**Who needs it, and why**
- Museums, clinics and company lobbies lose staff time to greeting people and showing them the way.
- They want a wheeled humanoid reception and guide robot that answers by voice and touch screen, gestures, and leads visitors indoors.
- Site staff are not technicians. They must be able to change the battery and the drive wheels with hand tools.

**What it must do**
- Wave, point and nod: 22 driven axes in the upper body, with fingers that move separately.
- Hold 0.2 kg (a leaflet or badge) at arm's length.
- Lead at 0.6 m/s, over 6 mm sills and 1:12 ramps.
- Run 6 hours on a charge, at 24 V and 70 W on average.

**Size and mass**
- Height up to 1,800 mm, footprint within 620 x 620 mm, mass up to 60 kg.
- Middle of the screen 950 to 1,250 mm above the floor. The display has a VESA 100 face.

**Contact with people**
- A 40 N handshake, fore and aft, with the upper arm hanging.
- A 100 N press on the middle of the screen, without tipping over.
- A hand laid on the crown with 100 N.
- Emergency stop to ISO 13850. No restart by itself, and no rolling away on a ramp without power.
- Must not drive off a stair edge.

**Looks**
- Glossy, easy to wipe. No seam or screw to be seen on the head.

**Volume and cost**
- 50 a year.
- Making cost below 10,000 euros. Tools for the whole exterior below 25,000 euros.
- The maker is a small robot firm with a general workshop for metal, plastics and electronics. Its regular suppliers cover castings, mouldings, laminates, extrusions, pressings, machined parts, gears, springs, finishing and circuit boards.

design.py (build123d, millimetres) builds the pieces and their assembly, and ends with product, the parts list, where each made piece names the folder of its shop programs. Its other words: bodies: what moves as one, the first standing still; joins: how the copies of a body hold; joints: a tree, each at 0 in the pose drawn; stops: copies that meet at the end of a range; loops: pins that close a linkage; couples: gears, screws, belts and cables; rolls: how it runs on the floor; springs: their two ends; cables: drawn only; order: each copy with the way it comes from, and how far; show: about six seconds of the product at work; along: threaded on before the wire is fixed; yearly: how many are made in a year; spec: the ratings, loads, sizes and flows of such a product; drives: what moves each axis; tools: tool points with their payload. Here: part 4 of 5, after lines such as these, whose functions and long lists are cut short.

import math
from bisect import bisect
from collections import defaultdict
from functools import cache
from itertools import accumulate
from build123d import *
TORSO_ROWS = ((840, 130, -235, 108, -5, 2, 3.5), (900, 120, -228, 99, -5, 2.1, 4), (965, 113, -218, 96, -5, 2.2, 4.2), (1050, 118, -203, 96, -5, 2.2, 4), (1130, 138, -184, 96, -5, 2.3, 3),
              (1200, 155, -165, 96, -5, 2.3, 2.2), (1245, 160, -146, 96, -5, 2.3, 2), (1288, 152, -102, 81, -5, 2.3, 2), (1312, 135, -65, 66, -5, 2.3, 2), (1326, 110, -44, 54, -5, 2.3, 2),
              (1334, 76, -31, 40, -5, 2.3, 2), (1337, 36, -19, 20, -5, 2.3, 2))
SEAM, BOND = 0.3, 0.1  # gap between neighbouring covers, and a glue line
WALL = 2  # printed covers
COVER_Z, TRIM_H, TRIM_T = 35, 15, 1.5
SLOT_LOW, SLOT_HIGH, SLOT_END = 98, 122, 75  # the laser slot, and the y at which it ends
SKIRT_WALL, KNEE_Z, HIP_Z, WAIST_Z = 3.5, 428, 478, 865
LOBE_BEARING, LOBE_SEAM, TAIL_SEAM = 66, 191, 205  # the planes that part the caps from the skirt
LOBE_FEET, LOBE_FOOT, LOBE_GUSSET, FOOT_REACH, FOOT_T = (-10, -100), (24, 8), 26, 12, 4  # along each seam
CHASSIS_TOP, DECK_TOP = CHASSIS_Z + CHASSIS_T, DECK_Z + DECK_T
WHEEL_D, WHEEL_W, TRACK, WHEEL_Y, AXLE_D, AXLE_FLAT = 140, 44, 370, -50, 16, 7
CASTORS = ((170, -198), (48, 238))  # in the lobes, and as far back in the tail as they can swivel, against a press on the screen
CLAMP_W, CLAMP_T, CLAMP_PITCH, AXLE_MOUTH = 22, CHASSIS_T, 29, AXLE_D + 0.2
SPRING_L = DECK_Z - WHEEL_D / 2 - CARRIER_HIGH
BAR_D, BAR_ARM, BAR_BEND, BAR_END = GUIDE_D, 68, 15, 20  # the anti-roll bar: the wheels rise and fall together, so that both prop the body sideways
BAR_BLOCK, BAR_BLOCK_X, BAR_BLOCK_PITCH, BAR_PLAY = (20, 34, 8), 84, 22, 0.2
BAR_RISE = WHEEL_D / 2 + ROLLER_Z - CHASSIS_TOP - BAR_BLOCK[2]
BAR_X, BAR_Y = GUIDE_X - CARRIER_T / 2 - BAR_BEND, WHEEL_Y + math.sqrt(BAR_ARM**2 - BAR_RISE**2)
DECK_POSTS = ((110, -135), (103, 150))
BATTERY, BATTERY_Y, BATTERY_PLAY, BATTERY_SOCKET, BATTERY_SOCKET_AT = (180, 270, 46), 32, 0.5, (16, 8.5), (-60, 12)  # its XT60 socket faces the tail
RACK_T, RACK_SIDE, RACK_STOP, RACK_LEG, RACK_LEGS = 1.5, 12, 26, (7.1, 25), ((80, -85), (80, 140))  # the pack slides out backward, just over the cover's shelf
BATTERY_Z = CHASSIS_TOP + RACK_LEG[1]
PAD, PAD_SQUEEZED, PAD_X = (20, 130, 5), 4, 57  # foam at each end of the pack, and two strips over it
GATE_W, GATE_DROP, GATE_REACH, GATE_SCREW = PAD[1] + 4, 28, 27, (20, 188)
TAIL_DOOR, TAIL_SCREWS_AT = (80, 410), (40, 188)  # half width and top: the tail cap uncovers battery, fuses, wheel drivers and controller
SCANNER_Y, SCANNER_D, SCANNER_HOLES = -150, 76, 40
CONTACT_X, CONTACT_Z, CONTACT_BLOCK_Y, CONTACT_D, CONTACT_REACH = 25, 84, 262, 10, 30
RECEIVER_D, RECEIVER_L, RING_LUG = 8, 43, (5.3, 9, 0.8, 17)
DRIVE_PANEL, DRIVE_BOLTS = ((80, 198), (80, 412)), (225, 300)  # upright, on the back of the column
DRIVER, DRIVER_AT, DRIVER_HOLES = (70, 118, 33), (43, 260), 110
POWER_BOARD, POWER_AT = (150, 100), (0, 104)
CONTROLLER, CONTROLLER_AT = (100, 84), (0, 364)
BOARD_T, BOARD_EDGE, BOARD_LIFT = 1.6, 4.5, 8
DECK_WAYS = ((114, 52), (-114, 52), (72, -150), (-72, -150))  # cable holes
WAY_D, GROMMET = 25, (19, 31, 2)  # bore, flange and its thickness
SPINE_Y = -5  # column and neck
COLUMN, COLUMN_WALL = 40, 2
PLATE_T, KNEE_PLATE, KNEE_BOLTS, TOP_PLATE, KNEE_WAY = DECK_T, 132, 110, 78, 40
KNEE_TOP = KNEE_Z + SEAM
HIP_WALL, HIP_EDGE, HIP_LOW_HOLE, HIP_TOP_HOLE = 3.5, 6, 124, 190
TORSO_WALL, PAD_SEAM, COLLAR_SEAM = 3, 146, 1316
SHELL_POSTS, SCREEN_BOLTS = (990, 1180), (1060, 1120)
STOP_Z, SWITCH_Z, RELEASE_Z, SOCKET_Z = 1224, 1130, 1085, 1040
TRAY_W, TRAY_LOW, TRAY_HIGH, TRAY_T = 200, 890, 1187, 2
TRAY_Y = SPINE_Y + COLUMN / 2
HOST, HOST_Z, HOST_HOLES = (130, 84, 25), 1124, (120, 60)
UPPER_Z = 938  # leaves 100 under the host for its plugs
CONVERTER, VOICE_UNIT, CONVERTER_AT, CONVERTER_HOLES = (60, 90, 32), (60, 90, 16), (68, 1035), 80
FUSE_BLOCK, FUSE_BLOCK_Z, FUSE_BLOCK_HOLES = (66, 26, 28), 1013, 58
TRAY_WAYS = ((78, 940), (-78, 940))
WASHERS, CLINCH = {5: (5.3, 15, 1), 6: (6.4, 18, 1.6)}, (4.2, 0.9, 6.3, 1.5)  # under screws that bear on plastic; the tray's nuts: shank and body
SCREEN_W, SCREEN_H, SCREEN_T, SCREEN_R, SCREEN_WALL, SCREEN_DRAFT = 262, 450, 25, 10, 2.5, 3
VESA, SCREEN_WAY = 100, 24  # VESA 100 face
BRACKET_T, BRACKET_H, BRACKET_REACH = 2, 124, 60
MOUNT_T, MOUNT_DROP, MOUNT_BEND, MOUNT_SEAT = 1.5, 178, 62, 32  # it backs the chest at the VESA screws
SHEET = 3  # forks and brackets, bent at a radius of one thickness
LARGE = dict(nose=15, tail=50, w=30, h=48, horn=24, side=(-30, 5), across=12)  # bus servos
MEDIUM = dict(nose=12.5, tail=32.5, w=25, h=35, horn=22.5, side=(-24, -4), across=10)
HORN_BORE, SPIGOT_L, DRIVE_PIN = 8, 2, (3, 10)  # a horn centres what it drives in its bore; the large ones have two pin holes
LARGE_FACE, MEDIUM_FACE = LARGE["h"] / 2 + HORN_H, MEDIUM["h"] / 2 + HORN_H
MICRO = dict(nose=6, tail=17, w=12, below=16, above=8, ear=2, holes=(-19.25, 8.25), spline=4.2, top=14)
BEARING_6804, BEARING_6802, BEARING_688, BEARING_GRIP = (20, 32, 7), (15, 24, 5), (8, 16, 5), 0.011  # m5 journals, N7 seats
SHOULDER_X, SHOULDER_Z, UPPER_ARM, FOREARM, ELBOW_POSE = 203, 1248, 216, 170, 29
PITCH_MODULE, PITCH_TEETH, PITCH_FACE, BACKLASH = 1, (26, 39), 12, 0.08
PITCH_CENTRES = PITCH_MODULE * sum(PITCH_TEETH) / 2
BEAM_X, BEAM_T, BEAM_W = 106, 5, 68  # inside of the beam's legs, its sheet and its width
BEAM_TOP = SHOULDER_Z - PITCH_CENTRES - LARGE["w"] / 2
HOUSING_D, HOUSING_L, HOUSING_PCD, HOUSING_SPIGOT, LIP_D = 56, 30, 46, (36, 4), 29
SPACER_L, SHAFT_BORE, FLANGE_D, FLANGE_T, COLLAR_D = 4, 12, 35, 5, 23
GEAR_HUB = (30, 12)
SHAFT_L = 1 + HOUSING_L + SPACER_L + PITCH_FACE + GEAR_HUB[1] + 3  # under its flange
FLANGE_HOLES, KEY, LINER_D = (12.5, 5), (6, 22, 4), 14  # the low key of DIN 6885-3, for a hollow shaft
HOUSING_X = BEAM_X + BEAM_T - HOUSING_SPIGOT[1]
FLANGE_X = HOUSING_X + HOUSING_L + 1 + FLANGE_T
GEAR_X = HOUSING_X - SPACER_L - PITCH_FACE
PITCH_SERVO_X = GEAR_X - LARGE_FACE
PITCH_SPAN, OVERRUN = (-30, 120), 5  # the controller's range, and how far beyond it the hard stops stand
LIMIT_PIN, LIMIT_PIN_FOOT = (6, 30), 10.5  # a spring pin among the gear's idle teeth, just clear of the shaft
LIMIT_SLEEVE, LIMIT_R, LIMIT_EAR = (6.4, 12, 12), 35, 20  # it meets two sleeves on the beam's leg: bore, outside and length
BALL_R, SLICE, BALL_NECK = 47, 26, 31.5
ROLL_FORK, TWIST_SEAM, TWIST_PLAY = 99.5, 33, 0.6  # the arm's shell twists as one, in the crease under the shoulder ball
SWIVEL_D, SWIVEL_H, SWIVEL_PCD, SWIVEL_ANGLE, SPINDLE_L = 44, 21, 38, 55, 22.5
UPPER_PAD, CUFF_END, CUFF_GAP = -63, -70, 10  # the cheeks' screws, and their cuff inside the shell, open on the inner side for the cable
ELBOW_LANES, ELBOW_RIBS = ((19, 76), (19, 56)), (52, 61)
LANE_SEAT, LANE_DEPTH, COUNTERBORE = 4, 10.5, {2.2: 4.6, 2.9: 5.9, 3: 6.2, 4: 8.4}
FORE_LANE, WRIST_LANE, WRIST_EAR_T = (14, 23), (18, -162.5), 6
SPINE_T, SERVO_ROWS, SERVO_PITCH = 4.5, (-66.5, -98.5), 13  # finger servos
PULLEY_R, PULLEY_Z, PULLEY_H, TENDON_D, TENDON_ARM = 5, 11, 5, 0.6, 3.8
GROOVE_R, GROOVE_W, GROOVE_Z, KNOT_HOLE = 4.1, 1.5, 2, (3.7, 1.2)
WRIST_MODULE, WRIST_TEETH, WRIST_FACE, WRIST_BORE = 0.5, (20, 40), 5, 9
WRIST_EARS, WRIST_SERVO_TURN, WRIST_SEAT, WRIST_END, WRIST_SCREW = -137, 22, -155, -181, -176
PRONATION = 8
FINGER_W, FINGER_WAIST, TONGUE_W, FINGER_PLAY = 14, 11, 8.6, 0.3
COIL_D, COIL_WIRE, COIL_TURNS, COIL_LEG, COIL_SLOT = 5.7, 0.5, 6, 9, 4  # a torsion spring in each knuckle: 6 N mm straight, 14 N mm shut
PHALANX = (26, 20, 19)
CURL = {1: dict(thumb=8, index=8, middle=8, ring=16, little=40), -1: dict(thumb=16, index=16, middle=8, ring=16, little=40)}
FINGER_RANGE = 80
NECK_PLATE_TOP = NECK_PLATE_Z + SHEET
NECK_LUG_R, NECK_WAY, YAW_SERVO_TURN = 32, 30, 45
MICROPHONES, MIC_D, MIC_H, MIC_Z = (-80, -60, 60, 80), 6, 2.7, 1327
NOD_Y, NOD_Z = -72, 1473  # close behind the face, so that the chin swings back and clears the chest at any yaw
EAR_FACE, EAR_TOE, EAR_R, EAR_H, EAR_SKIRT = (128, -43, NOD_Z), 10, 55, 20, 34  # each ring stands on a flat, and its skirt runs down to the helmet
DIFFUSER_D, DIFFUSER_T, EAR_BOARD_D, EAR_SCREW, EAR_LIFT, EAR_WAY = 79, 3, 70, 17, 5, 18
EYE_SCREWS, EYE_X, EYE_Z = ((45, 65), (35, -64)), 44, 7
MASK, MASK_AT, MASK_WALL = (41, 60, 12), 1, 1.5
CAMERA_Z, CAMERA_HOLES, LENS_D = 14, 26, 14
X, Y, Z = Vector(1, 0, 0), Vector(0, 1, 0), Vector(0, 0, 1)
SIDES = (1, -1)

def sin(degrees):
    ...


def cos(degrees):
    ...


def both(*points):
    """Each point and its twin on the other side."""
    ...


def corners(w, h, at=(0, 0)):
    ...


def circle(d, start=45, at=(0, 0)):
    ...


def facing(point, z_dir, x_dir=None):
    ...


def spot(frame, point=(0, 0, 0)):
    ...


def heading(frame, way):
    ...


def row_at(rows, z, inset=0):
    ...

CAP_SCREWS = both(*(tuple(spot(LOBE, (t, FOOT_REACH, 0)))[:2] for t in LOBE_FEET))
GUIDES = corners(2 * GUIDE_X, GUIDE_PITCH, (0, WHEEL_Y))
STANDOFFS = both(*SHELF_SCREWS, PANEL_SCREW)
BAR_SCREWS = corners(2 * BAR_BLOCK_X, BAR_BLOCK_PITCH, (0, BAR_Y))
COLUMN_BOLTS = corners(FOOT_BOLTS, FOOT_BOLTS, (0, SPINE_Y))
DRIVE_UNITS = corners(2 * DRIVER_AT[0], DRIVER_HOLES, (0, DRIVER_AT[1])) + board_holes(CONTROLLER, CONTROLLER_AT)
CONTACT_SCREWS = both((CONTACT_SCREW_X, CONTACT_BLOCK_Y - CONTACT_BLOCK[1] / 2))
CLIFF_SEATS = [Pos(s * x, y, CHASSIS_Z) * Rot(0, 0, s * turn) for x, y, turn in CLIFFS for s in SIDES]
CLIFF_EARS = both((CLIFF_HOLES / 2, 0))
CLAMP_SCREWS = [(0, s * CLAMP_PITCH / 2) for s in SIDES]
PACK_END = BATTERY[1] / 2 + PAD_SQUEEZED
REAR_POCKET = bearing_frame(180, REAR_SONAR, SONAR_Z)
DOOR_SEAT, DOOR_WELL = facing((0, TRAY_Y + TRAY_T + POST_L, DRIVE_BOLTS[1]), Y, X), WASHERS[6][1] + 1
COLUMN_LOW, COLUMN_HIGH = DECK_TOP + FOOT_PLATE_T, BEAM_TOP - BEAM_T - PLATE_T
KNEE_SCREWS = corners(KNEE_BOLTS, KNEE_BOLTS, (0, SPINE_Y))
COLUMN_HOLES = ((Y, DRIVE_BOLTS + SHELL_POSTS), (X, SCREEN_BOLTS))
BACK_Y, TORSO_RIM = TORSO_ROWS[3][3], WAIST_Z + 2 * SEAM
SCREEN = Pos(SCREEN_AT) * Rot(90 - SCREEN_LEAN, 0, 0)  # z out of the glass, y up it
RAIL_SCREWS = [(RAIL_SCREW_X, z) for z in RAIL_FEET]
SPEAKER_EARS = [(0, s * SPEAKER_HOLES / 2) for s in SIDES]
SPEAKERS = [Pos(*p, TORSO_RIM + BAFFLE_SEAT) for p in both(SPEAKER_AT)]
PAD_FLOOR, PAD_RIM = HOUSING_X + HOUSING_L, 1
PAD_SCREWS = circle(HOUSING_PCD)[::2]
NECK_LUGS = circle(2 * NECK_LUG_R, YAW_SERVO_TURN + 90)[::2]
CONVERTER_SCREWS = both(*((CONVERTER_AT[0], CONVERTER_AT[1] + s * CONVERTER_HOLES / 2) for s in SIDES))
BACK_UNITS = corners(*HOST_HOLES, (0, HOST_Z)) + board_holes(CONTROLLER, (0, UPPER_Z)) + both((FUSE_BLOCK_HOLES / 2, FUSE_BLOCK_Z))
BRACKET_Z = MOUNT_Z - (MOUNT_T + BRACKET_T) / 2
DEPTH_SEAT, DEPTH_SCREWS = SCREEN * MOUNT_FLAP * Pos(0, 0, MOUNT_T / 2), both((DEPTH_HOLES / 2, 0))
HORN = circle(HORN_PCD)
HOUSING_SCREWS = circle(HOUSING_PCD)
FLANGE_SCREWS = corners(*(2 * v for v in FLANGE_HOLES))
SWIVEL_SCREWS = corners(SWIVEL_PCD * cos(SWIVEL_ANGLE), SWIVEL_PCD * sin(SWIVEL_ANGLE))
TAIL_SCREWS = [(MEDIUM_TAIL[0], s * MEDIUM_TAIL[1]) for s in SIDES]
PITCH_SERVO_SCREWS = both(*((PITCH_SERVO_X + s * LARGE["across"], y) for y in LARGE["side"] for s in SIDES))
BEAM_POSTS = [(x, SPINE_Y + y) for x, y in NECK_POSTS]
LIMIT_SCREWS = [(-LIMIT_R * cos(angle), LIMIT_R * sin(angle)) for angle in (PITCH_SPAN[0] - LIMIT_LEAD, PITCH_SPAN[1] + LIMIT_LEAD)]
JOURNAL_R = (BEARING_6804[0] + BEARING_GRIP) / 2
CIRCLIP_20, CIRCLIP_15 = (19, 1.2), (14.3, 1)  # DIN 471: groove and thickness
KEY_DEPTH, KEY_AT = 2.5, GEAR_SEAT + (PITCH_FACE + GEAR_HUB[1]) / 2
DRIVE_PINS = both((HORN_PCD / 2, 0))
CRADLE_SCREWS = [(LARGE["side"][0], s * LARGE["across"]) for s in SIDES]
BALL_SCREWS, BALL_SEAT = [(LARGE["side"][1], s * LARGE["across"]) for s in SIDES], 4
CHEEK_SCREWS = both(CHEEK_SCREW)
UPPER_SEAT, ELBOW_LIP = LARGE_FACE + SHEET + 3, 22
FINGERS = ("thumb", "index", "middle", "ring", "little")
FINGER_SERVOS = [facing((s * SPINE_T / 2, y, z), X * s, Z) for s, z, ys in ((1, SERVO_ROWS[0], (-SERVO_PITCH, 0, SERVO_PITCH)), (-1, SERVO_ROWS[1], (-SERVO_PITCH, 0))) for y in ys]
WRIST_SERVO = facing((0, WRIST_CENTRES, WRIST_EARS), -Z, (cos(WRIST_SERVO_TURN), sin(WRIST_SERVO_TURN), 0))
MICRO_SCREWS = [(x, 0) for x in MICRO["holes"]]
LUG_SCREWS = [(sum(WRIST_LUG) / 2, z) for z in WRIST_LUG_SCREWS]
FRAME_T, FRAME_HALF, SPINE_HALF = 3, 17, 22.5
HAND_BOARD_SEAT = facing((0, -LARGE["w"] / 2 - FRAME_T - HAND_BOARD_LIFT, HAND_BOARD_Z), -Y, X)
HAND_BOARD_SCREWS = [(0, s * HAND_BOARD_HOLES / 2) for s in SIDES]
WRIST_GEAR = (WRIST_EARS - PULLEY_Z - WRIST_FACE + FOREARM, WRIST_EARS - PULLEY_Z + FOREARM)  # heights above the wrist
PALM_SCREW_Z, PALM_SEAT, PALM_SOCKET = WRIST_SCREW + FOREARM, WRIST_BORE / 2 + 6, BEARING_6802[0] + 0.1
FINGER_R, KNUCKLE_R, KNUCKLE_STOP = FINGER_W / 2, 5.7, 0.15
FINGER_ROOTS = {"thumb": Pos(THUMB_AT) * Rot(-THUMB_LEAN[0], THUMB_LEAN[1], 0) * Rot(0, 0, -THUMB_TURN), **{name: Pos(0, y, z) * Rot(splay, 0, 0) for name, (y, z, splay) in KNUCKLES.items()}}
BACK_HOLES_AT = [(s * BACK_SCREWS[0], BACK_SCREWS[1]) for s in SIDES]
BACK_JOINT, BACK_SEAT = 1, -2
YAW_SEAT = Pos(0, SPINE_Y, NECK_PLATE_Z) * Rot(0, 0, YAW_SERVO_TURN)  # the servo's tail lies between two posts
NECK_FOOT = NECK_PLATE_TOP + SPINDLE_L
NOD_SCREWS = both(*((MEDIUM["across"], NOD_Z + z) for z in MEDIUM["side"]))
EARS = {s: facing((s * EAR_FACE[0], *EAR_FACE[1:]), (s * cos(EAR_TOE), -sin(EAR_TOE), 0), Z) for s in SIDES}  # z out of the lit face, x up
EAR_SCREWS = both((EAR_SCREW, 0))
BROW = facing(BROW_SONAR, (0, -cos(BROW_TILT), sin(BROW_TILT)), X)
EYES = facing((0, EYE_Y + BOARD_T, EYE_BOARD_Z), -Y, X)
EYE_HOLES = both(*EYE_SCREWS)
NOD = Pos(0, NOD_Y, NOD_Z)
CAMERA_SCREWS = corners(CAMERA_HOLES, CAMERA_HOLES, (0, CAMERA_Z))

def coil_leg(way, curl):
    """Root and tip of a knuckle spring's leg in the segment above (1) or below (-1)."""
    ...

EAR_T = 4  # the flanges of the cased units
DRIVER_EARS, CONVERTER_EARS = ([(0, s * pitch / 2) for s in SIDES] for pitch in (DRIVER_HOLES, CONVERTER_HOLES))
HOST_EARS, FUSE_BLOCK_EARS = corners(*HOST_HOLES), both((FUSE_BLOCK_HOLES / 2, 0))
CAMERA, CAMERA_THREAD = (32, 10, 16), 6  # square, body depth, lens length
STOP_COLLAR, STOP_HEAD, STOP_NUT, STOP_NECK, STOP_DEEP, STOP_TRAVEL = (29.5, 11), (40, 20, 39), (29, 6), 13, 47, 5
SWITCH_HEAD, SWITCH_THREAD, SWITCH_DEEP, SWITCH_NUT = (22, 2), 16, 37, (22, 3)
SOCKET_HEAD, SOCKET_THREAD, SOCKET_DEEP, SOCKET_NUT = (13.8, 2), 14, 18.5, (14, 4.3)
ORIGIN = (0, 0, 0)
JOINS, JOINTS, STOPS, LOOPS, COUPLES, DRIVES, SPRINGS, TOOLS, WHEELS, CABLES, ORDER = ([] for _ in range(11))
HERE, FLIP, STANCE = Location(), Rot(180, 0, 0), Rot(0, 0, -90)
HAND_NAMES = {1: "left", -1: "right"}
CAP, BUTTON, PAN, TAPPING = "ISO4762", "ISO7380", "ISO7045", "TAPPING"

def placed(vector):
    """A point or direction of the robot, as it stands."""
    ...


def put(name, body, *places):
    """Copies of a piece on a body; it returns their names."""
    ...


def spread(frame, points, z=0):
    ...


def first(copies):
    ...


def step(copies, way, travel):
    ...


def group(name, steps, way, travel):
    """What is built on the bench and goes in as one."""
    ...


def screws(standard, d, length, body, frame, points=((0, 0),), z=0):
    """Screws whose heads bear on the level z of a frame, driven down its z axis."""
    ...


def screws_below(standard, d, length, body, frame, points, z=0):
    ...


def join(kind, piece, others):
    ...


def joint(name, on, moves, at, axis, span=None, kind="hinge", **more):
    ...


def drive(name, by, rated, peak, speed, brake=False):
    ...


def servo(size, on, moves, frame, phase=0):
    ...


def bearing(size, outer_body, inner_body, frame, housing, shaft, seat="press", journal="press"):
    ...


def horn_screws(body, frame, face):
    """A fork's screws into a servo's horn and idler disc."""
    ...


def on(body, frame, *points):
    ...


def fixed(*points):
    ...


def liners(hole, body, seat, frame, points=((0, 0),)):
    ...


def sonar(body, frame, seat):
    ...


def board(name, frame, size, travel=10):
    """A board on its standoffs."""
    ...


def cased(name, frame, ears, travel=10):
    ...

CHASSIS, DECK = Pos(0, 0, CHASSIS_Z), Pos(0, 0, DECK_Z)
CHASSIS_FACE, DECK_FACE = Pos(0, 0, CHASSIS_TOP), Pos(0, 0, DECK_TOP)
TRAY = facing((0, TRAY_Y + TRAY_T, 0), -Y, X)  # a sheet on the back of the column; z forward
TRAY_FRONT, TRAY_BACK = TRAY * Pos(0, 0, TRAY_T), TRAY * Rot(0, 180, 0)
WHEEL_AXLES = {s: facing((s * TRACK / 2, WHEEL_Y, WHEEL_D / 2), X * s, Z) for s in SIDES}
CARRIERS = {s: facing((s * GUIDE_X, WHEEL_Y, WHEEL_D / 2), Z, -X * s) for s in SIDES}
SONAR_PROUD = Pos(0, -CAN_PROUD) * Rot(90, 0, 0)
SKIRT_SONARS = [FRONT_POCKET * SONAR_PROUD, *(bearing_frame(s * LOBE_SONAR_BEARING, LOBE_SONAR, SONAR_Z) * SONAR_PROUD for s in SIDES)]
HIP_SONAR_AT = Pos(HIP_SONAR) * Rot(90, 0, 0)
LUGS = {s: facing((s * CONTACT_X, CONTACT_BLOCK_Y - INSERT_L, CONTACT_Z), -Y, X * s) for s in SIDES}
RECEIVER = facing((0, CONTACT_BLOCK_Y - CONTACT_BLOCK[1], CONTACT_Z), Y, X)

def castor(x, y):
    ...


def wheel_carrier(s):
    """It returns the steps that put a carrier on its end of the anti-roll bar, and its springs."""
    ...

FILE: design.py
def suspension():
    axis = Pos(0, BAR_Y, CHASSIS_TOP + BAR_BLOCK[2])
    seats, bar = spread(axis, both((BAR_BLOCK_X, 0))), put("Antiroll bar", "anti-roll bar", axis * Rot(180 - math.degrees(math.asin(BAR_RISE / BAR_ARM)), 0, 0))
    (left, left_coils), (right, right_coils) = (wheel_carrier(s) for s in SIDES)
    joint("anti-roll bar", "frame", "anti-roll bar", axis.position, X)
    return [step(put("Bar block", "frame", *(seat * FLIP for seat in seats)), Z, 10), *group("suspension", [first(bar), *left, *right], Z, 90), step(put("Bar block", "frame", *seats), Z, 10),
            screws(CAP, 4, 25, "frame", CHASSIS_FACE, BAR_SCREWS, 2 * BAR_BLOCK[2]), step(left_coils + right_coils, Z, SPRING_L + 1)]


def hub_motor(s):
    side, clamp = HAND_NAMES[s], CARRIERS[s] * Pos(0, 0, -AXLE_FLAT - CLAMP_T)
    body = f"{side} carrier"
    motor = put("Hub motor axle", body, WHEEL_AXLES[s]) + put("Hub motor wheel", f"{side} wheel", WHEEL_AXLES[s])
    joint(f"{side} wheel", body, f"{side} wheel", WHEEL_AXLES[s].position, X)
    drive(f"{side} wheel", motor, 4.5, 12, 570, brake=True)
    WHEELS.append([f"{side} wheel", motor[1]])
    return [step(motor, -Z, WHEEL_D - COVER_Z + 1), step(put("Axle clamp", body, clamp), -Z, 30), screws_below(CAP, 6, 20, body, clamp, CLAMP_SCREWS)]


def battery_rack():
    place = Pos(0, 0, BATTERY_Z)
    rack, legs = put("Battery rack", "frame", place), put("Rack leg", "frame", *(leg * FLIP for leg in spread(place, both(*RACK_LEGS))))
    pad = put("Battery pad", "frame", place * facing((0, BATTERY_Y - PACK_END, RACK_STOP - 2 - PAD[0] / 2), Y, Z))
    join("press", rack[0], legs)
    join("glue", rack[0], pad)
    return [*group("battery rack", [first(rack), step(legs, Z, RACK_LEG[1] + 1), step(pad, Y, 5)], Z, 60), screws_below(BUTTON, 4, 20, "frame", CHASSIS, both(*RACK_LEGS))]


def drive_panel():
    """The wheel drivers and the chassis controller face the tail cap."""
    panel, nuts = put("Drive panel", "frame", TRAY), put("Clinch nut", "frame", *spread(TRAY_FRONT, DRIVE_UNITS))
    join("press", panel[0], nuts)
    low, high = spread(TRAY_BACK, bolts := [(0, z) for z in DRIVE_BOLTS])
    return [*group("drive panel", [first(panel), step(nuts, -Y, 3)], Y, 10), screws(CAP, 6, 50, "frame", TRAY_FRONT, bolts, COLUMN),
            step(put("Nut M6", "frame", low * Rot(0, 0, 30)), Y, 10), step(put("Post", "frame", high), Y, 10)]


def last_in():
    """What wears or fails goes in last, and comes out first: the drive wheels from below, with the chassis on blocks, and the rest through the tail."""
    gate, tail = put("Battery gate", "frame", DECK), put("Tail cap", "frame", HERE)
    pad = put("Battery pad", "frame", DECK * facing((0, BATTERY_Y + PACK_END, PAD[0] / 2 - GATE_DROP), -Y, Z))
    frame, boss = put("Tail frame", "frame", HERE), put("Tail boss", "frame", HERE)
    join("glue", gate[0], pad)
    join("glue", tail[0], frame + boss)
    return [*hub_motor(1), *hub_motor(-1), *(part for seat in spread(TRAY_BACK, both(DRIVER_AT)) for part in cased("Wheel driver", seat, DRIVER_EARS, 170)),
            *board("Controller board", TRAY_BACK * Pos(CONTROLLER_AT), CONTROLLER, 110), step(put("Battery", "frame", Pos(0, BATTERY_Y, BATTERY_Z)), Y, 400),
            *group("battery gate", [first(gate), step(pad, -Y, 5)], Y, 130), screws(BUTTON, 4, 10, "frame", DECK_FACE, both(GATE_SCREW)),
            *group("tail", [first(tail), step(frame + boss, -Y, 60), sonar("frame", REAR_POCKET * SONAR_PROUD, frame[0])], Y, 220),
            {**screws(BUTTON, 4, 10, "frame", DECK_FACE, both(TAIL_SCREWS_AT), FOOT_T), "travel": 50},
            step(put("Washer M6", "frame", DOOR_SEAT * Pos(0, 0, FOOT_T)), Y, 50), {**screws(BUTTON, 6, 12, "frame", DOOR_SEAT, z=FOOT_T + WASHERS[6][2]), "travel": 50}]


def column_weldment():
    axis = Pos(0, SPINE_Y)
    column = put("Column", "frame", axis)
    foot, knee, top = (put(name, "frame", axis * Pos(0, 0, z)) for name, z in (("Foot plate", DECK_TOP), ("Knee plate", KNEE_TOP - PLATE_T), ("Top plate", COLUMN_HIGH)))
    sleeves = [(put("Column sleeve", "frame", *(axis * facing(Z * z - way * COLUMN / 2, way, Z) for z in heights)), way) for way, heights in COLUMN_HOLES]
    join("weld", column[0], foot + knee + top + sleeves[0][0] + sleeves[1][0])
    return group("column", [first(column), step(knee, -Z, KNEE_TOP - COLUMN_LOW + 1), *(step(*pair, COLUMN + 1) for pair in sleeves), step(foot, -Z, 10), step(top, Z, 10)], Z, 10)


def base():
    block_at = CHASSIS_FACE * Pos(0, CONTACT_BLOCK_Y)
    contacts = [facing((x, CONTACT_BLOCK_Y, CONTACT_Z), Y, X) for x in (CONTACT_X, -CONTACT_X)]
    under_shelf = lambda copies: {"put": copies, "path": [placed(-Y * 120), placed(Z * 100)]}
    posts = both(*DECK_POSTS)
    steps = [first(put("Chassis plate", "frame", CHASSIS)), *(castor(*p) for p in both(*CASTORS)), step(put("Nut M8", "frame", *spread(CHASSIS_FACE, both(*CASTORS))), Z, 13),
             step(put("Laser scanner", "frame", CHASSIS_FACE * Pos(0, SCANNER_Y)), Z, 10), screws_below(BUTTON, 3, 16, "frame", CHASSIS, corners(SCANNER_HOLES, SCANNER_HOLES, (0, SCANNER_Y))),
             step(put("Standoff M4", "frame", *(place * Rot(0, 0, 30) for place in spread(CHASSIS_FACE, STANDOFFS))), Z, 10),
             step(holder := put("Contact block", "frame", block_at), Z, 10), screws_below(TAPPING, 2.9, 19, "frame", CHASSIS, CONTACT_SCREWS), step(inserts := put("Insert", "frame", *contacts), Y, 10),
             *(part for place in CLIFF_SEATS for part in cased("Cliff sensor", place * FLIP, CLIFF_EARS)),
             step(put("Post", "frame", *spread(CHASSIS_FACE, posts)), Z, 10), *suspension(),
             screws_below(CAP, 6, 20, "frame", CHASSIS, GUIDES + posts),
             step(cover := put("Base cover", "frame", HERE), Z, 130),
             step(guards := put("Wheel guard", "frame", *(Pos(0, WHEEL_Y, SLOT_LOW + BOND) * Rot(0, 0, turn) for turn in (0, 180))), Z, 60),
             step(panel := put("Front panel", "frame", HERE), Z, 95), screws(BUTTON, 4, 10, "frame", HERE, STANDOFFS, SLOT_LOW), {"put": (trim := put("Trim", "frame", HERE)), "in_place": "wound"},
             step(put("Dock contact", "frame", *contacts), Y, 50), under_shelf(put("Ring lug", "frame", *LUGS.values())),
             under_shelf(put("Nut M5", "frame", *(lug * Pos(0, 0, RING_LUG[2]) for lug in LUGS.values()))), step(receiver := put("Dock receiver", "frame", RECEIVER), Y, 50), *battery_rack()]
    join("glue", holder[0], receiver)
    join("glue", panel[0], trim)
    join("press", holder[0], inserts)  # knurled, and melted in
    join("glue", cover[0], trim + guards)
    pads = put("Battery pad", "frame", *spread(DECK, both((PAD_X, BATTERY_Y)), -PAD[2]))
    join("glue", "Deck-1", pads)
    deck = [first(put("Deck", "frame", DECK)), step(pads, -Z, 5), liners(WAY_D, "frame", "Deck-1", DECK_FACE, DECK_WAYS), *column_weldment(),
            liners(WAY_D, "frame", "Knee plate-1", Pos(0, SPINE_Y, KNEE_TOP), circle(2 * KNEE_WAY, 0)),
            screws_below(BUTTON, 6, 12, "frame", DECK, COLUMN_BOLTS),  # reached through chassis and rack once the pack is out
            *drive_panel(), *board("Power board", DECK_FACE * Pos(POWER_AT), POWER_BOARD)]
    steps += [*group("deck", deck, Z, 30), screws(CAP, 6, 14, "frame", DECK_FACE, GUIDES + posts)]
    for s, frame in zip(SIDES, SKIRT_SONARS[1:]):
        lobe = put(f"Lobe cap {HAND_NAMES[s]}", "frame", HERE)
        steps += group(f"{HAND_NAMES[s]} lobe", [first(lobe), sonar("frame", frame, lobe[0])], (s * sin(LOBE_BEARING), -cos(LOBE_BEARING), 0), 90)
    steps.append(screws(BUTTON, 4, 12, "frame", DECK_FACE, CAP_SCREWS, LOBE_FOOT[1]))
    skirt, band, bezel, hips = (put(name, "frame", HERE) for name in ("Skirt", "Knee band", "Sensor bezel", "Hip shell"))
    join("glue", skirt[0], band + bezel)
    steps += group("skirt", [first(skirt), step(band, Z, 12), step(bezel, -Y, 40), sonar("frame", SKIRT_SONARS[0], bezel[0])], Z, 1150)
    through_waist = {"put": sonar("frame", HIP_SONAR_AT, hips[0])["put"], "path": [placed(Y * 130), placed(Z * 160)]}
    steps += group("hips", [first(hips), through_waist], Z, 750)
    for k, seat in enumerate(spread(HERE, KNEE_SCREWS, HIP_Z + HIP_WALL), 1):  # each washer goes down on its screw
        steps += group(f"hip screw {k}", [first(put("Washer M5", "frame", seat)), screws(CAP, 5, 60, "frame", seat, z=WASHERS[5][2])], Z, 61)
    return steps


# ---------------------------------------------------------------- torso
SHOULDER_AXES = {s: facing((0, 0, SHOULDER_Z), X * s, Y) for s in SIDES}  # z outward, x to the back
PITCH_SERVOS = {s: facing((s * PITCH_SERVO_X, 0, SHOULDER_Z - PITCH_CENTRES), X * s, Y) for s in SIDES}
SWIVEL_SPAN, NOD_SPAN = (-45, 45), (-15, 15)

def pitch_drive(s):
    side, axis, phase = HAND_NAMES[s], SHOULDER_AXES[s], s * 90 / PITCH_TEETH[0]
    body, name, out = f"{side} shoulder", f"{side} shoulder pitch", X * s
    at = lambda x: axis * Pos(0, 0, x)
    flange = at(FLANGE_X - FLANGE_T)
    housing, shaft = put("Shoulder housing", "frame", at(HOUSING_X)), put("Shoulder shaft", body, flange)
    inner, outer = (bearing("Large", "frame", body, at(x), housing[0], shaft[0]) for x in (HOUSING_X, HOUSING_X + HOUSING_L - BEARING_6804[2]))
    gear, clip = put("Shoulder gear", body, at(GEAR_X)), put("Shoulder circlip", body, at(GEAR_X - GEAR_HUB[1] - CIRCLIP_20[1]))
    motor, horn = servo("Large", "frame", f"{side} pitch pinion", PITCH_SERVOS[s], phase), PITCH_SERVOS[s] * Rot(0, 0, phase) * Pos(0, 0, LARGE_FACE)
    pinion = put("Shoulder pinion", f"{side} pitch pinion", horn)
    pins = put("Pinion pin", f"{side} pitch pinion", *spread(horn, DRIVE_PINS, -DRIVE_PIN[1] / 2))
    outboard = bearing("Pinion", "frame", f"{side} pitch pinion", horn * Pos(0, 0, BEAM_X - GEAR_X), "Shoulder beam-1", pinion[0], journal="glue")
    join("press", pinion[0], pins)
    join("press", motor[1], pins)
    join("snap", shaft[0], clip)
    limit = put("Pitch stop pin", body, at(GEAR_X) * facing((-LIMIT_PIN_FOOT, 0, PITCH_FACE / 2), -X, Z))
    posts, post_end = [(y, s * z) for y, z in LIMIT_SCREWS], BEAM_X - LIMIT_SLEEVE[2]
    join("press", gear[0], limit)
    joint(name, "frame", body, spot(axis, Z * HOUSING_X), -X, PITCH_SPAN)
    joint(f"{side} pitch pinion", "frame", f"{side} pitch pinion", horn.position, -X)
    COUPLES.append({"follows": f"{side} pitch pinion", "drive": name, "ratio": -PITCH_TEETH[1] / PITCH_TEETH[0], "between": pinion + gear})
    drive(name, motor, 7.5, 22, 45)
    cartridge = [first(housing), step(outer, out, 8), step(shaft, out, SHAFT_L + 1), step(inner, -out, SHAFT_L)]  # a sleeve backs the first bearing; the second is pressed on by both its rings
    return [step(outboard, out, 6), *group(f"{side} shoulder housing", cartridge, out, SHAFT_L), screws_below(BUTTON, 3, 12, "frame", axis, HOUSING_SCREWS, BEAM_X),
            step(put("Pitch stop sleeve", "frame", *spread(axis, posts, post_end)), -out, 5), screws_below(BUTTON, 6, 20, "frame", axis, posts, post_end),
            step(put("Gear spacer", body, at(HOUSING_X - SPACER_L)), -out, 33),
            step(put("Parallel key", body, flange * facing((JOURNAL_R - KEY_DEPTH, 0, KEY_AT), X, Z)), Y, 5),
            *group(f"{side} shoulder gear", [first(gear), step(limit, -Y, 12)], -out, PITCH_FACE + GEAR_HUB[1] + 4), step(clip, -out, 5),
            {"group": f"{side} pitch servo", "steps": [first(motor), step(pinion, out, 5), step(pins, out, 20), screws(BUTTON, 3, 16, f"{side} pitch pinion", horn, HORN, PITCH_FACE)]},
            {"put": [f"@{side} pitch servo"], "path": [placed(-out * (LIMIT_SLEEVE[2] + BEAM_T + 5)), placed(-Y * 70)]}]


def swivel(name, on_body, moves, seat, phase=0):
    """A servo on one side of a plate and two bearings on the other; z points to the side that turns. The spindle's spigot centres the servo before its screws are tightened."""
    out, face = heading(seat, Z), seat * Pos(0, 0, SHEET)
    housing, spindle = put("Swivel housing", on_body, face), put("Swivel spindle", moves, face * Rot(0, 0, phase))
    near, far = (bearing("Large", on_body, moves, face * Pos(0, 0, z), housing[0], spindle[0]) for z in (0, SWIVEL_H - BEARING_6804[2]))
    motor = servo("Medium", on_body, moves, seat * Pos(0, 0, -MEDIUM["h"] / 2), phase)
    drive(name, motor, 2, 6, 60)
    return [*group(f"{name} bearing", [first(housing), step(far, out, 8), step(spindle, out, SWIVEL_H + SPIGOT_L + 1), step(near, -out, 10)], out, 10),
            screws_below(BUTTON, 3, 10, on_body, seat, SWIVEL_SCREWS), step(motor, -out, 5), screws(BUTTON, 3, 6, on_body, face, TAIL_SCREWS)]


def sag(reach, z):
    """How far the inside of the back shell curves forward at that distance from the middle."""
    _, half, _, back, mid, n, _ = row_at(TORSO_ROWS, z)
    return round((back - mid - TORSO_WALL) * (1 - (1 - (reach / (half - TORSO_WALL)) ** n) ** (1 / n)), 2)


def back_panel():
    stop, switch, release, socket = (facing((0, BACK_Y, z), Y, X) for z in (STOP_Z, SWITCH_Z, RELEASE_Z, SOCKET_Z))
    nut = lambda name, frame, size: step(put(name, "frame", frame * Pos(0, 0, -TORSO_WALL - sag(size[0] / 2, frame.position.Z) - size[1]) * Rot(0, 0, 30)), -Y, 40)
    joint("stop button", "frame", "stop button", spot(stop, Z * STOP_HEAD[2]), -Y, (0, STOP_TRAVEL), "slide")
    return [first(put("Back shell", "frame", HERE)), step(put("Stop button body", "frame", stop) + put("Stop button head", "stop button", stop), Y, STOP_NECK + 2), nut("Stop button nut", stop, STOP_NUT),
            step(put("Stop button contacts", "frame", stop), -Y, 10), step(put("Power switch", "frame", switch), Y, SWITCH_DEEP + 2), nut("Power switch nut", switch, SWITCH_NUT),
            step(put("Brake release", "frame", release), Y, SWITCH_DEEP + 2), nut("Brake release nut", release, SWITCH_NUT),
            step(put("Charge socket", "frame", socket), Y, SOCKET_DEEP + 2), nut("Charge socket nut", socket, SOCKET_NUT)]


def torso():
    beam = [first(put("Shoulder beam", "frame", Pos(0, 0, SHOULDER_Z))), *pitch_drive(1), *pitch_drive(-1), screws_below(BUTTON, 3, 10, "frame", HERE, PITCH_SERVO_SCREWS, BEAM_TOP - BEAM_T)]
    plate = put("Neck plate", "frame", YAW_SEAT)
    yaw = swivel("neck yaw", "frame", "neck", YAW_SEAT, -YAW_SERVO_TURN)
    joint("neck yaw", "frame", "neck", YAW_SEAT.position, Z, SWIVEL_SPAN)
    steps = [*group("shoulder beam", beam, Z, 10), step(put("Neck post", "frame", *spread(HERE, BEAM_POSTS, BEAM_TOP)), Z, 10), *(screws_below(BUTTON, 5, 20, "frame", HERE, [p], COLUMN_HIGH) for p in BEAM_POSTS),
             *group("neck plate", [first(plate), liners(LINER_D, "frame", plate[0], YAW_SEAT * FLIP, [(NECK_WAY, 0)]), *yaw], Z, 45), screws(BUTTON, 5, 12, "frame", HERE, BEAM_POSTS, NECK_PLATE_TOP)]
    level = lambda y, way: [facing((0, y, z), Y * way, X) for z in SHELL_POSTS]
    back_screws = [part for frame in level(BACK_Y, 1) for part in (step(put("Washer M6", "frame", frame), Y, 3), screws(BUTTON, 6, 12, "frame", frame, z=WASHERS[6][2]))]
    cheek, bolts = facing((COLUMN / 2 + BRACKET_T, 0, 0), X, Y), [(SPINE_Y, z) for z in SCREEN_BOLTS]
    chest, baffle = put("Chest shell", "frame", HERE), put("Speaker baffle", "frame", HERE)
    join("glue", chest[0], [*baffle, "Camera mount-1"])
    screen = [first(put("Screen housing", "frame", SCREEN)), step(put("Display", "frame", SCREEN), heading(SCREEN, Z), SCREEN_T)]
    camera = [first(put("Camera mount", "frame", SCREEN)), step(put("Depth camera", "frame", DEPTH_SEAT), heading(DEPTH_SEAT, Z), 10), screws_below(BUTTON, 3, 6, "frame", DEPTH_SEAT, DEPTH_SCREWS, -MOUNT_T)]
    speakers = [part for seat in SPEAKERS for part in (step(put("Loudspeaker", "frame", seat), Z, 10), screws(TAPPING, 2.9, 9.5, "frame", seat, SPEAKER_EARS, EAR_T))]
    steps += [step(put("Stud", "frame", *level(SPINE_Y + 31, 1)), Y, 55), step(put("Nut M6", "frame", *level(SPINE_Y - COLUMN / 2, -1)), -Y, 12),
              *(step(put(f"Screen bracket {HAND_NAMES[s]}", "frame", SCREEN), X * s, 10) for s in SIDES), screws(CAP, 6, 55, "frame", cheek, bolts),
              step(put("Nut M6", "frame", *(place * FLIP for place in spread(cheek, bolts, -COLUMN - 2 * BRACKET_T))), -X, 13),
              *group("chest", [first(chest), *group("depth camera", camera, Y, 180), *group("loudspeakers", [first(baffle), *speakers], Y, 180)], -Y, 170),
              *group("screen", screen, heading(SCREEN, Z), 10), screws_below(BUTTON, 4, 16, "frame", SCREEN, corners(VESA, VESA), BRACKET_Z - BRACKET_T / 2)]
    sheet, fore, aft = put("Host tray", "frame", TRAY), put("Clinch nut", "frame", *spread(TRAY_FRONT, BACK_UNITS)), put("Clinch nut", "frame", *spread(TRAY_BACK, CONVERTER_SCREWS))
    join("press", sheet[0], fore + aft)
    tray = [first(sheet), step(fore, -Y, 3), step(aft, Y, 3), step(put("Grommet", "frame", *spread(TRAY_FRONT, TRAY_WAYS)), -Y, TRAY_T + GROMMET[2] + 1),
            *cased("Host computer", TRAY_BACK * Pos(0, HOST_Z), HOST_EARS), *cased("Fuse block", TRAY_BACK * Pos(0, FUSE_BLOCK_Z), FUSE_BLOCK_EARS),
            *board("Controller board", TRAY_BACK * Pos(0, UPPER_Z), CONTROLLER)]
    for s, unit in zip(SIDES, ("Voice processor", "Converter")):
        tray += [*cased(unit, TRAY_FRONT * Pos(s * CONVERTER_AT[0], CONVERTER_AT[1]), CONVERTER_EARS), step(put(f"Seam rail {HAND_NAMES[s]}", "frame", HERE), -Y, 10)]
    tray.append(screws(TAPPING, 2.9, 9.5, "frame", TRAY_BACK, both(*RAIL_SCREWS)))
    steps += [*group("host tray", tray, Y, 60), step(put("Post", "frame", *level(TRAY_Y + TRAY_T, 1)), Y, 12),
              *group("back", back_panel(), Y, 110), *back_screws]
    for s in SIDES:
        steps += [step(put(f"Shoulder pad {HAND_NAMES[s]}", "frame", HERE), X * s, 25), screws(BUTTON, 3, 8, "frame", SHOULDER_AXES[s], [(x, s * y) for x, y in PAD_SCREWS], PAD_FLOOR + WALL)]
    collar, microphones = put("Neck collar", "frame", HERE), put("Microphone", "frame", *(Pos(x, SPINE_Y, MIC_Z) for x in MICROPHONES))
    join("glue", collar[0], microphones)
    return steps + [*group("collar", [first(collar), step(microphones, -Z, 5)], Z, 110), screws(BUTTON, 3, 6, "frame", Pos(0, SPINE_Y), NECK_LUGS, NECK_PLATE_TOP + 3)]


# ---------------------------------------------------------------- arms and hands
SHOULDERS = {s: Pos(s * SHOULDER_X, 0, SHOULDER_Z) for s in SIDES}
OUTWARD = {1: HERE, -1: Rot(0, 0, 180)}  # turns a piece that both arms share, so that its x points away from the body
ELBOWS = {s: SHOULDERS[s] * Pos(0, 0, -UPPER_ARM) for s in SIDES}
FOREARMS = {s: ELBOWS[s] * Rot(-ELBOW_POSE, 0, 0) for s in SIDES}
HANDS = {s: FOREARMS[s] * Pos(0, 0, -FOREARM) * Rot(0, 0, -s * PRONATION) for s in SIDES}
FROM_BACK = facing(ORIGIN, Y, -X)  # a frame in which the lanes' (x, z) read (-x, z)
SEGMENTS = ("root", "middle", "tip")
TENDON_FREE = math.sqrt((KNUCKLE_R + FINGER_PLAY) ** 2 - TENDON_ARM**2)  # from a pin to the mouth of the tendon's channel
TENDON_PULL = 2 * (TENDON_FREE * (1 - cos(FINGER_RANGE / 2)) + TENDON_ARM * sin(FINGER_RANGE / 2))  # to shut one knuckle
TENDON_RATIO = round(math.degrees(len(PHALANX) * TENDON_PULL / (GROOVE_R + TENDON_D / 2)) / FINGER_RANGE, 2)


def sided(frame, s):
    """A frame of the left hand, on either hand."""
    flip = lambda v: Vector(s * v.X, v.Y, v.Z)
    return facing(flip(frame.position), flip(heading(frame, Z)), flip(heading(frame, X)))


def knuckles(s, name):
    frames, frame = [], HANDS[s] * sided(FINGER_ROOTS[name], s)
    for length in PHALANX:
        frames.append(frame := frame * Rot(0, CURL[s][name], 0))
        frame = frame * Pos(0, 0, -length)
    return frames


def lane_screws(d, length, body, frame, points, seat=LANE_SEAT):
    return screws(TAPPING, d, length, body, frame * FROM_BACK, [(-x, z) for x, z in points], seat)


def pin_side(s, name):
    """The end of a knuckle's axis from which it is reamed and pinned."""
    return s if name in ("ring", "little") else -s


def finger(s, name):
    """Each finger is pinned together on the bench, and then to the palm."""
    side, curl, frames = HAND_NAMES[s], CURL[s][name], knuckles(s, name)
    parent, segments, pins, springs = f"{side} hand", [], [], []
    for part, frame in zip(SEGMENTS, frames):
        body, knuckle = f"{side} {name} {part}", f"{side} {name} {part}" if segments else f"{side} {name}"
        segments += put(f"Finger {part}", body, frame)
        pins += put("Knuckle pin", body, frame * facing(-Y * FINGER_R, Y, X))
        join("press", segments[-1], pins[-1:])
        joint(knuckle, parent, body, frame.position, heading(frame, Y), (-curl, FINGER_RANGE - curl))
        seat = frame * Rot(0, -curl, 0)
        springs.append(step(spring := put(f"Knuckle spring {curl}", parent, seat), heading(seat, -Z), COIL_LEG + 5))
        SPRINGS.append({"copy": spring[0], "from": [parent, placed(spot(seat, coil_leg(1, curl)[1]))], "to": [body, placed(spot(seat, coil_leg(-1, curl)[1]))]})
        if len(segments) > 1:  # one tendon pulls against three like springs, so the knuckles bend alike until one meets what is grasped
            COUPLES.append({"follows": knuckle, "drive": f"{side} {name}", "ratio": 1, "cable": True})
        parent = body
    across = heading(frames[0], Y) * pin_side(s, name)
    bench = [first(segments[:1]), *(part for k in (1, 2) for part in (springs[k], step([segments[k]], heading(frames[k], -Z), 14), step([pins[k]], across, FINGER_W + 1)))]
    return [springs[0], *group(f"{side} {name}", bench, heading(frames[0], -Z), 14), {"put": pins[:1], "path": [placed(across * (FINGER_W + 0.1)), placed(heading(frames[0], X) * 25)]}]


def hand(s):
    side, frame = HAND_NAMES[s], HANDS[s]
    palm_side = frame * sided(facing(ORIGIN, -X, Y), s)
    steps = [first(put(f"Palm {side}", f"{side} hand", frame)), *(part for name in ("middle", "ring", "index", "little", "thumb") for part in finger(s, name)), step(put(f"Hand back {side}", f"{side} hand", frame), heading(frame, X * s), 20),
             screws(TAPPING, 2.2, 9.5, f"{side} hand", palm_side, [(y, -s * z) for y, z in BACK_HOLES_AT], -BACK_SEAT)]
    TOOLS.append({"on": f"Palm {side}-1", "at": placed(spot(frame, (-s * 25, 0, -75))), "payload_kg": 0.2})
    return [*group(f"{side} hand", steps, heading(frame, -Z), 14), screws(BUTTON, 3, 6, f"{side} hand", palm_side, [(0, -s * PALM_SCREW_Z)], PALM_SEAT)]


def micro_servo(body, moves, seat, phase=0):
    motor = servo("Micro", body, moves, seat, phase)
    joint(moves, body, moves, spot(seat, Z * PULLEY_Z), heading(seat, Z))
    return motor


def wrist(s):
    side, frame = HAND_NAMES[s], FOREARMS[s]
    body, up, seat, name = f"{side} forearm", heading(frame, Z), frame * WRIST_SERVO, f"{side} wrist pinion"
    housing, shaft = put("Wrist housing", body, frame), put("Wrist shaft", f"{side} hand", HANDS[s] * OUTWARD[s])
    upper, lower = (bearing("Small", body, f"{side} hand", frame * Pos(0, 0, z), housing[0], shaft[0], "glue") for z in (WRIST_SEAT - BEARING_6802[2], -FOREARM))
    phase = WRIST_SERVO_TURN - 270 - 180 / WRIST_TEETH[0] - s * PRONATION * WRIST_TEETH[1] / WRIST_TEETH[0]
    clip, motor = put("Wrist circlip", f"{side} hand", HANDS[s] * Pos(0, 0, -CIRCLIP_15[1])), micro_servo(body, name, seat, phase)
    pinion = put("Wrist pinion", name, seat * Pos(0, 0, PULLEY_Z) * Rot(0, 0, phase))
    join("snap", shaft[0], clip)
    joint(f"{side} wrist", body, f"{side} hand", HANDS[s].position, up * s, (-90, 90))
    COUPLES.append({"follows": name, "drive": f"{side} wrist", "ratio": s * WRIST_TEETH[1] / WRIST_TEETH[0], "between": pinion + shaft})
    drive(f"{side} wrist", motor, 0.38, 1.1, 90)
    return [first(housing), step(upper, up, 6), step(shaft, up, 60), step(lower, -up, 20), step(clip, -up, 12), liners(WRIST_BORE, f"{side} hand", shaft[0], HANDS[s] * Pos(0, 0, WRIST_GEAR[1])),
            *group(f"{side} wrist servo", [first(motor), step(pinion, -up, 4), screws(PAN, 2, 6, name, seat, z=PULLEY_Z + PULLEY_H)], up, 32), screws_below(TAPPING, 2.2, 6.5, body, seat, MICRO_SCREWS)]


def forearm(s):
    side, frame = HAND_NAMES[s], FOREARMS[s]
    body, up, front = f"{side} forearm", heading(frame, Z), heading(frame, -Y)
    axle = frame * facing(ORIGIN, -X, Z)
    motor = put("Large servo case", body, axle) + put("Large servo horn", f"{side} elbow fork", ELBOWS[s] * facing(ORIGIN, -X, Z))
    drive(f"{side} elbow", motor, 5.3, 16, 60)
    steps = [first(put("Forearm frame", body, frame)), step(motor, up, 30), *(screws(BUTTON, 3, 8, body, frame * Rot(0, 0, turn) * FROM_BACK, [(x, z) for z, x in CRADLE_SCREWS], LARGE["w"] / 2 + FRAME_T) for turn in (0, 180))]
    steps += [step(put("Hand board", body, frame * HAND_BOARD_SEAT), front, 10), screws(TAPPING, 2.9, 6.5, body, frame * HAND_BOARD_SEAT, HAND_BOARD_SCREWS, BOARD_T)]
    fingers = hand(s)
    for name, seat in zip(FINGERS, (frame * place for place in FINGER_SERVOS)):
        out, drum = heading(seat, Z), f"{side} {name} pulley"
        motor, pulley = micro_servo(body, drum, seat), put("Tendon pulley", drum, seat * Pos(0, 0, PULLEY_Z))
        COUPLES.append({"follows": drum, "drive": f"{side} {name}", "ratio": TENDON_RATIO, "cable": True})
        drive(f"{side} {name}", motor, 0.15, 0.45, 80)
        steps += [step(motor, out, MICRO["below"] + 1), screws(TAPPING, 2.2, 6.5, body, seat, MICRO_SCREWS, MICRO["ear"]), step(pulley, out, 4), screws(PAN, 2, 6, drum, seat, z=PULLEY_Z + PULLEY_H)]
    steps += [*group(f"{side} wrist", wrist(s), -up, 40), screws(TAPPING, 2.9, 13, body, frame * facing(ORIGIN, -X, -Y), [(-y, z) for y, z in LUG_SCREWS], SPINE_T / 2), *fingers,
              step(put("Forearm front", body, frame), front, 45), step(put("Forearm back", body, frame), -front, 45),
              lane_screws(2.9, 13, body, frame, both(FORE_LANE)), lane_screws(2.2, 16, body, frame, both(WRIST_LANE), WRIST_EAR_T / 2 + LANE_SEAT)]
    return group(f"{side} forearm", steps, up * -1, 75)


def fork_cheek(body, frame):
    seat = frame * FROM_BACK * Pos(0, 0, LARGE_FACE)
    return [step(put("Fork cheek", body, seat), heading(seat, Z), 10), screws(BUTTON, 3, 6, body, seat, CHEEK_SCREWS, SHEET)]


def arm(s):
    side, frame, out = HAND_NAMES[s], SHOULDERS[s] * OUTWARD[s], X * s
    shoulder, upper, lower = f"{side} shoulder", f"{side} upper arm", f"{side} elbow fork"
    axle, seat = frame * facing(ORIGIN, -Y, X), frame * facing((0, 0, -ROLL_FORK), -Z, X)
    motor = servo("Large", shoulder, upper, axle)
    joint(f"{side} shoulder roll", shoulder, upper, frame.position, -Y * s, (0, 70))
    joint(f"{side} twist", upper, lower, seat.position, Z * s, SWIVEL_SPAN)
    joint(f"{side} elbow", lower, f"{side} forearm", ELBOWS[s].position, -X, (-ELBOW_POSE, 90 - ELBOW_POSE))
    drive(f"{side} shoulder roll", motor, 5.3, 16, 45)
    steps = [step(cradle := put("Roll cradle", shoulder, frame), out, 10), screws(BUTTON, 3, 8, shoulder, SHOULDER_AXES[s], FLANGE_SCREWS, FLANGE_X + SHEET),
             liners(LINER_D, shoulder, cradle[0], SHOULDER_AXES[s] * Pos(0, 0, FLANGE_X + SHEET)), step(motor, out, 30),
             *(screws(BUTTON, 3, 6, shoulder, frame * turn, CRADLE_SCREWS, LARGE["w"] / 2 + SHEET) for turn in (HERE, FLIP)),
             step(put("Shoulder ball", shoulder, frame), out, 80), {**screws_below(BUTTON, 3, 8, shoulder, frame, BALL_SCREWS, -LARGE["w"] / 2 - BALL_SEAT), "travel": BALL_R}]
    roll_fork = first(put("Roll fork", upper, frame))
    twist = swivel(f"{side} twist", upper, lower, seat)
    hanging = ELBOWS[s] * facing(ORIGIN, -Z, Y)
    limb_steps = [roll_fork, *twist, step(put("Elbow fork", lower, hanging), -Z, 10), screws(CAP, 3, 30, lower, seat, HORN, SPINDLE_L + 2 * SHEET),
                  *forearm(s), *fork_cheek(lower, hanging), *horn_screws(lower, ELBOWS[s] * facing(ORIGIN, X, Z), LARGE_FACE)]
    steps += [*group(f"{side} arm", limb_steps, -Z, 65), *fork_cheek(upper, frame), *horn_screws(upper, axle, LARGE_FACE)]
    for way in SIDES:
        pad = frame * facing(Z * UPPER_PAD, Y * way, X)
        steps += [step(put(f"Shoulder cheek {HAND_NAMES[-way]}", upper, frame), heading(pad, Z), 50), screws(BUTTON, 3, 6, upper, pad, z=UPPER_SEAT)]
    over_forearm = [placed(-Y * 3), placed(heading(FOREARMS[s], -Y) * 55)]
    return [*steps, {"put": put(f"Upper front {side}", lower, ELBOWS[s]), "path": over_forearm}, step(put(f"Upper back {side}", lower, ELBOWS[s]), Y, 45),
            lane_screws(2.9, 13, lower, ELBOWS[s], both(*ELBOW_LANES))]


# ---------------------------------------------------------------- head
NOD_AXLE = facing(NOD.position, X, Z)


def head():
    """The helmet is fitted out through its throat and lowered over the nod servo; the ears then cover the ways to its screws."""
    foot = Pos(0, SPINE_Y, NECK_FOOT)
    motor = servo("Medium", "neck", "head", NOD_AXLE)
    joint("neck pitch", "neck", "head", NOD_AXLE.position, X, NOD_SPAN)
    drive("neck pitch", motor, 2, 6, 45)
    shell, visor, blocks = put("Helmet", "head", HERE), put("Visor", "head", HERE), put("Brow block", "head", HERE) + put("Chin block", "head", HERE)
    struts = put("Ear strut", "head", NOD, NOD * Rot(0, 180, 0))
    tapes = put("Upper visor tape", "head", HERE) + put("Lower visor tape", "head", HERE)
    join("glue", shell[0], tapes + blocks + struts)
    join("glue", visor[0], tapes)
    eyes = [first(put("Eye board", "head", EYES)), step(put("Camera", "head", EYES * Pos(0, CAMERA_Z)), Y, CAMERA[2] + 1), screws(BUTTON, 3, 6, "head", EYES, CAMERA_SCREWS, BOARD_T)]
    for s in SIDES:
        seat = EYES * Pos(s * EYE_X, EYE_Z, BOARD_T)
        mask, opal = put("Eye mask", "head", seat), put("Eye diffuser", "head", seat * Pos(0, MASK_AT, MASK[2] - MASK_WALL - DIFFUSER_T))
        join("glue", mask[0], [*opal, "Eye board-1"])
        eyes += group(f"{HAND_NAMES[s]} eye", [first(mask), step(opal, Y, MASK[2])], -Y, 10)
    eyes += [step(blocks, -Y, 10), screws_below(TAPPING, 2.9, 9.5, "head", EYES, EYE_HOLES)]
    by_throat = lambda copies, *moves: {"put": copies, "path": [placed(move) for move in (*moves, -Z * 260)]}
    helmet = [first(shell), step(tapes, -Y, 70), step(visor, -Y, 70), by_throat(sonar("head", BROW, shell[0])["put"], heading(BROW, -Z) * 100), {"group": "eyes", "steps": eyes}, by_throat(["@eyes"], Y * 110),
              *(by_throat([strut], -X * s * 30, Y * 50, -X * s * 30) for strut, s in zip(struts, SIDES))]
    steps = [step(put("Neck bracket", "neck", foot), Z, 10), screws(CAP, 3, 30, "neck", foot, HORN, SHEET), step(motor, -Y, 10),
             screws(BUTTON, 3, 6, "neck", FROM_BACK, NOD_SCREWS, NOD_Y + MEDIUM["w"] / 2 + SHEET), *group("helmet", helmet, Z, 170), *horn_screws("head", NOD_AXLE, MEDIUM_FACE)]
    for s, ear in EARS.items():
        out, ring = heading(ear, Z), put(f"Ear ring {HAND_NAMES[s]}", "head", ear)
        steps += [step(ring, out, EAR_SKIRT), step(put("Ear board", "head", ear * Pos(0, 0, EAR_LIFT - EAR_H)), out, EAR_H), screws(TAPPING, 2.9, 19, "head", ear, EAR_SCREWS, EAR_LIFT + BOARD_T - EAR_H),
                  step(diffuser := put("Ear diffuser", "head", ear * Pos(0, 0, -DIFFUSER_T)), out, 5)]
        join("glue", ring[0], diffuser)
    return steps


# Machine screws go in with a medium threadlocker, and the nuts have nylon inserts.
ORDER += [*base(), *torso(), *arm(1), *arm(-1), *head(), *last_in()]

# ================================================================ wiring
# Rails
#   24 V battery, 20 Ah, with its own 40 A fuse, 6 mm2: charged at 5 A from the dock contacts or the socket, through a diode and a 7.5 A fuse.
#     On the dock the controller sheds the drives; the host's 1.9 A leave 3.1 A, which fill the pack in 7 hours.
#     Its usable 432 Wh last 6 hours at 70 W: host side 46, controller and coils 3, idle drives 13, and for a quarter of the time brakes 12 and motion 20.
#   24 V drive, behind two 40 A relays in series: through a 20 A fuse two wheel drivers (6 A each at rated torque, 10 A where the tyres slip), and through a 30 A fuse the servo rail.
#   24 V servo, 4 mm2, 24.6 A with all 22 stalled: five RS-485 branches from the upper controller, each of four cores.
#     Each pitch servo 2.5 A and the neck 2.8 A, behind 4 A fuses, on 0.34 mm2; each arm 8.4 A (roll 2.5, twist 1.4, elbow 2.5, hand board 2), behind a 10 A fuse, on 0.75 mm2.
#   12 V hand, 5 A regulator on each hand board: six micro servos of 0.6 A, each on a four-core lead of its own (supply, return, A, B).
#   24 V host, behind a 5 A fuse and the power switch: host converter; behind 2 A more, the chassis controller, and through the stop button's two contacts the relays' coils and the wheels' brakes (0.25 A each).
#   24 V release, ahead of the power switch, behind a 1 A fuse: the button that lifts the brakes. The converter shuts off at 22 V and leaves it a reserve; a charger in the socket feeds it too.
#   12 V host, 20 A converter, 2.5 mm2 to the fuse block: host 1.5 A and display 1.5 A behind 3 A each; upper controller behind 2 A, and 1 A on its board; eye and ear boards 0.3 A behind 0.5 A.
#   5 V, 1 A regulator on each controller: its logic, the ultrasonic pairs, cliff sensors and dock receiver. The host's USB ports feed scanner, both cameras and the voice processor, which biases the microphones.
# Each hub motor has its phases, Hall sensors, encoder and brake in one cable to its driver, where the brake's pair leaves for the power board.
# The chassis controller commands both drivers over RS-485, from two of its five bus sockets; its servo rail stays dead.
# Each servo holds its own driver and encoder; each lead is plugged on before its servo slides home, and every way passes a servo plug.
# Stop: either contact of the button drops a relay and lets both brakes close, which halt the robot in 0.15 m and hold it on a 1:12 ramp.
#   Each contact also clears a latch on the power board, so that nothing restarts until the controller arms it anew, precharges the drives and has seen each relay open.
#   The precharge path needs both channels too. A third line lets the controller set the brakes while head and arms work.
# Edges: the robot runs at up to 0.7 m/s only over floor that the depth camera has seen, and needs 0.3 m to halt, 0.2 s of delay included.
#   Backward, on the spot or without that view it keeps to 0.2 m/s, and halts in 22 mm of the 38 mm or more by which each cliff sensor leads its castor.
#   The front pair and the rear pair have an input each: the front castors swing under their sensors while the robot backs, and the controller then heeds the rear pair alone.
POWER_PLUGS = {"battery": (-58, -28), "servos": (32, -28), "right wheel": (49, -28), "left wheel": (63, -28), "dock": (-59, 41), "socket": (-47, 41), "switch": (-35, 41), "host": (-23, 41),
               "controller": (-11, 41), "stop": (12, 41), "right brake": (25, 41), "left brake": (35, 41), "signals": (54, 41), "release": (68, 24)}
CONTROLLER_PLUGS = {"servo supply": (-12, 25), "bus 1": (11, 25), "bus 2": (43, 10), "bus 3": (30, 25), "bus 4": (-30, 25), "bus 5": (-43, 10), "supply": (-43, -10), "lights": (43, -10),
                    "host": (0, -26), "sonar 1": (-32, -26), "sonar 2": (-16, -26), "sonar 3": (16, -26), "sonar 4": (32, -26),
                    "cliff 1": (-33, -36), "cliff 3": (-23.5, -36), "beacon": (-14, -36), "power": (0, -36), "cliff 4": (20, -36), "cliff 2": (32, -36)}
HAND_PLUGS = {"arm": (8, 2.3), "thumb": (-9, 13), "index": (-9, 8), "middle": (0, 13), "wrist": (0, 8), "ring": (9, 13), "little": (9, 8)}
EYE_PLUGS = {"supply": (0, -54), "left ear": (54, -20), "right ear": (-54, -20)}  # on the back of the board
POWER_FACE = DECK_FACE * Pos(*POWER_AT, BOARD_LIFT + BOARD_T)
CHASSIS_CONTROLLER, UPPER_CONTROLLER = spread(TRAY_BACK, (CONTROLLER_AT, (0, UPPER_Z)), BOARD_LIFT + BOARD_T)
RED, DARK, GREY, LINE = "red rubber", "black rubber", "grey rubber", "grey plastic"


def plug(face, at, rise=22):
    return on("frame", face, (*at, 0), (*at, rise))


def power(name):
    return plug(POWER_FACE, POWER_PLUGS[name], 30)


def chassis(name):
    return plug(CHASSIS_CONTROLLER, CONTROLLER_PLUGS[name])


def upper(name):
    return plug(UPPER_CONTROLLER, CONTROLLER_PLUGS[name])


def loom(x, y, top=WAIST_Z):
    """Up beside the column, through a hole in the knee plate."""
    return fixed(*((x, SPINE_Y + y, z) for z in (300, KNEE_Z, (KNEE_Z + top) / 2, top)))


def through(s, dz=0, dx=0):
    """From front to back through a grommet of the tray."""
    return [(s * (TRAY_WAYS[0][0] + dx), y, TRAY_WAYS[0][1] + dz) for y in (6, 26)]


def host_plug(x):
    """A straight plug under the host."""
    return [(x, 32, HOST_Z - HOST[1] / 2 - down) for down in (0, 40)]
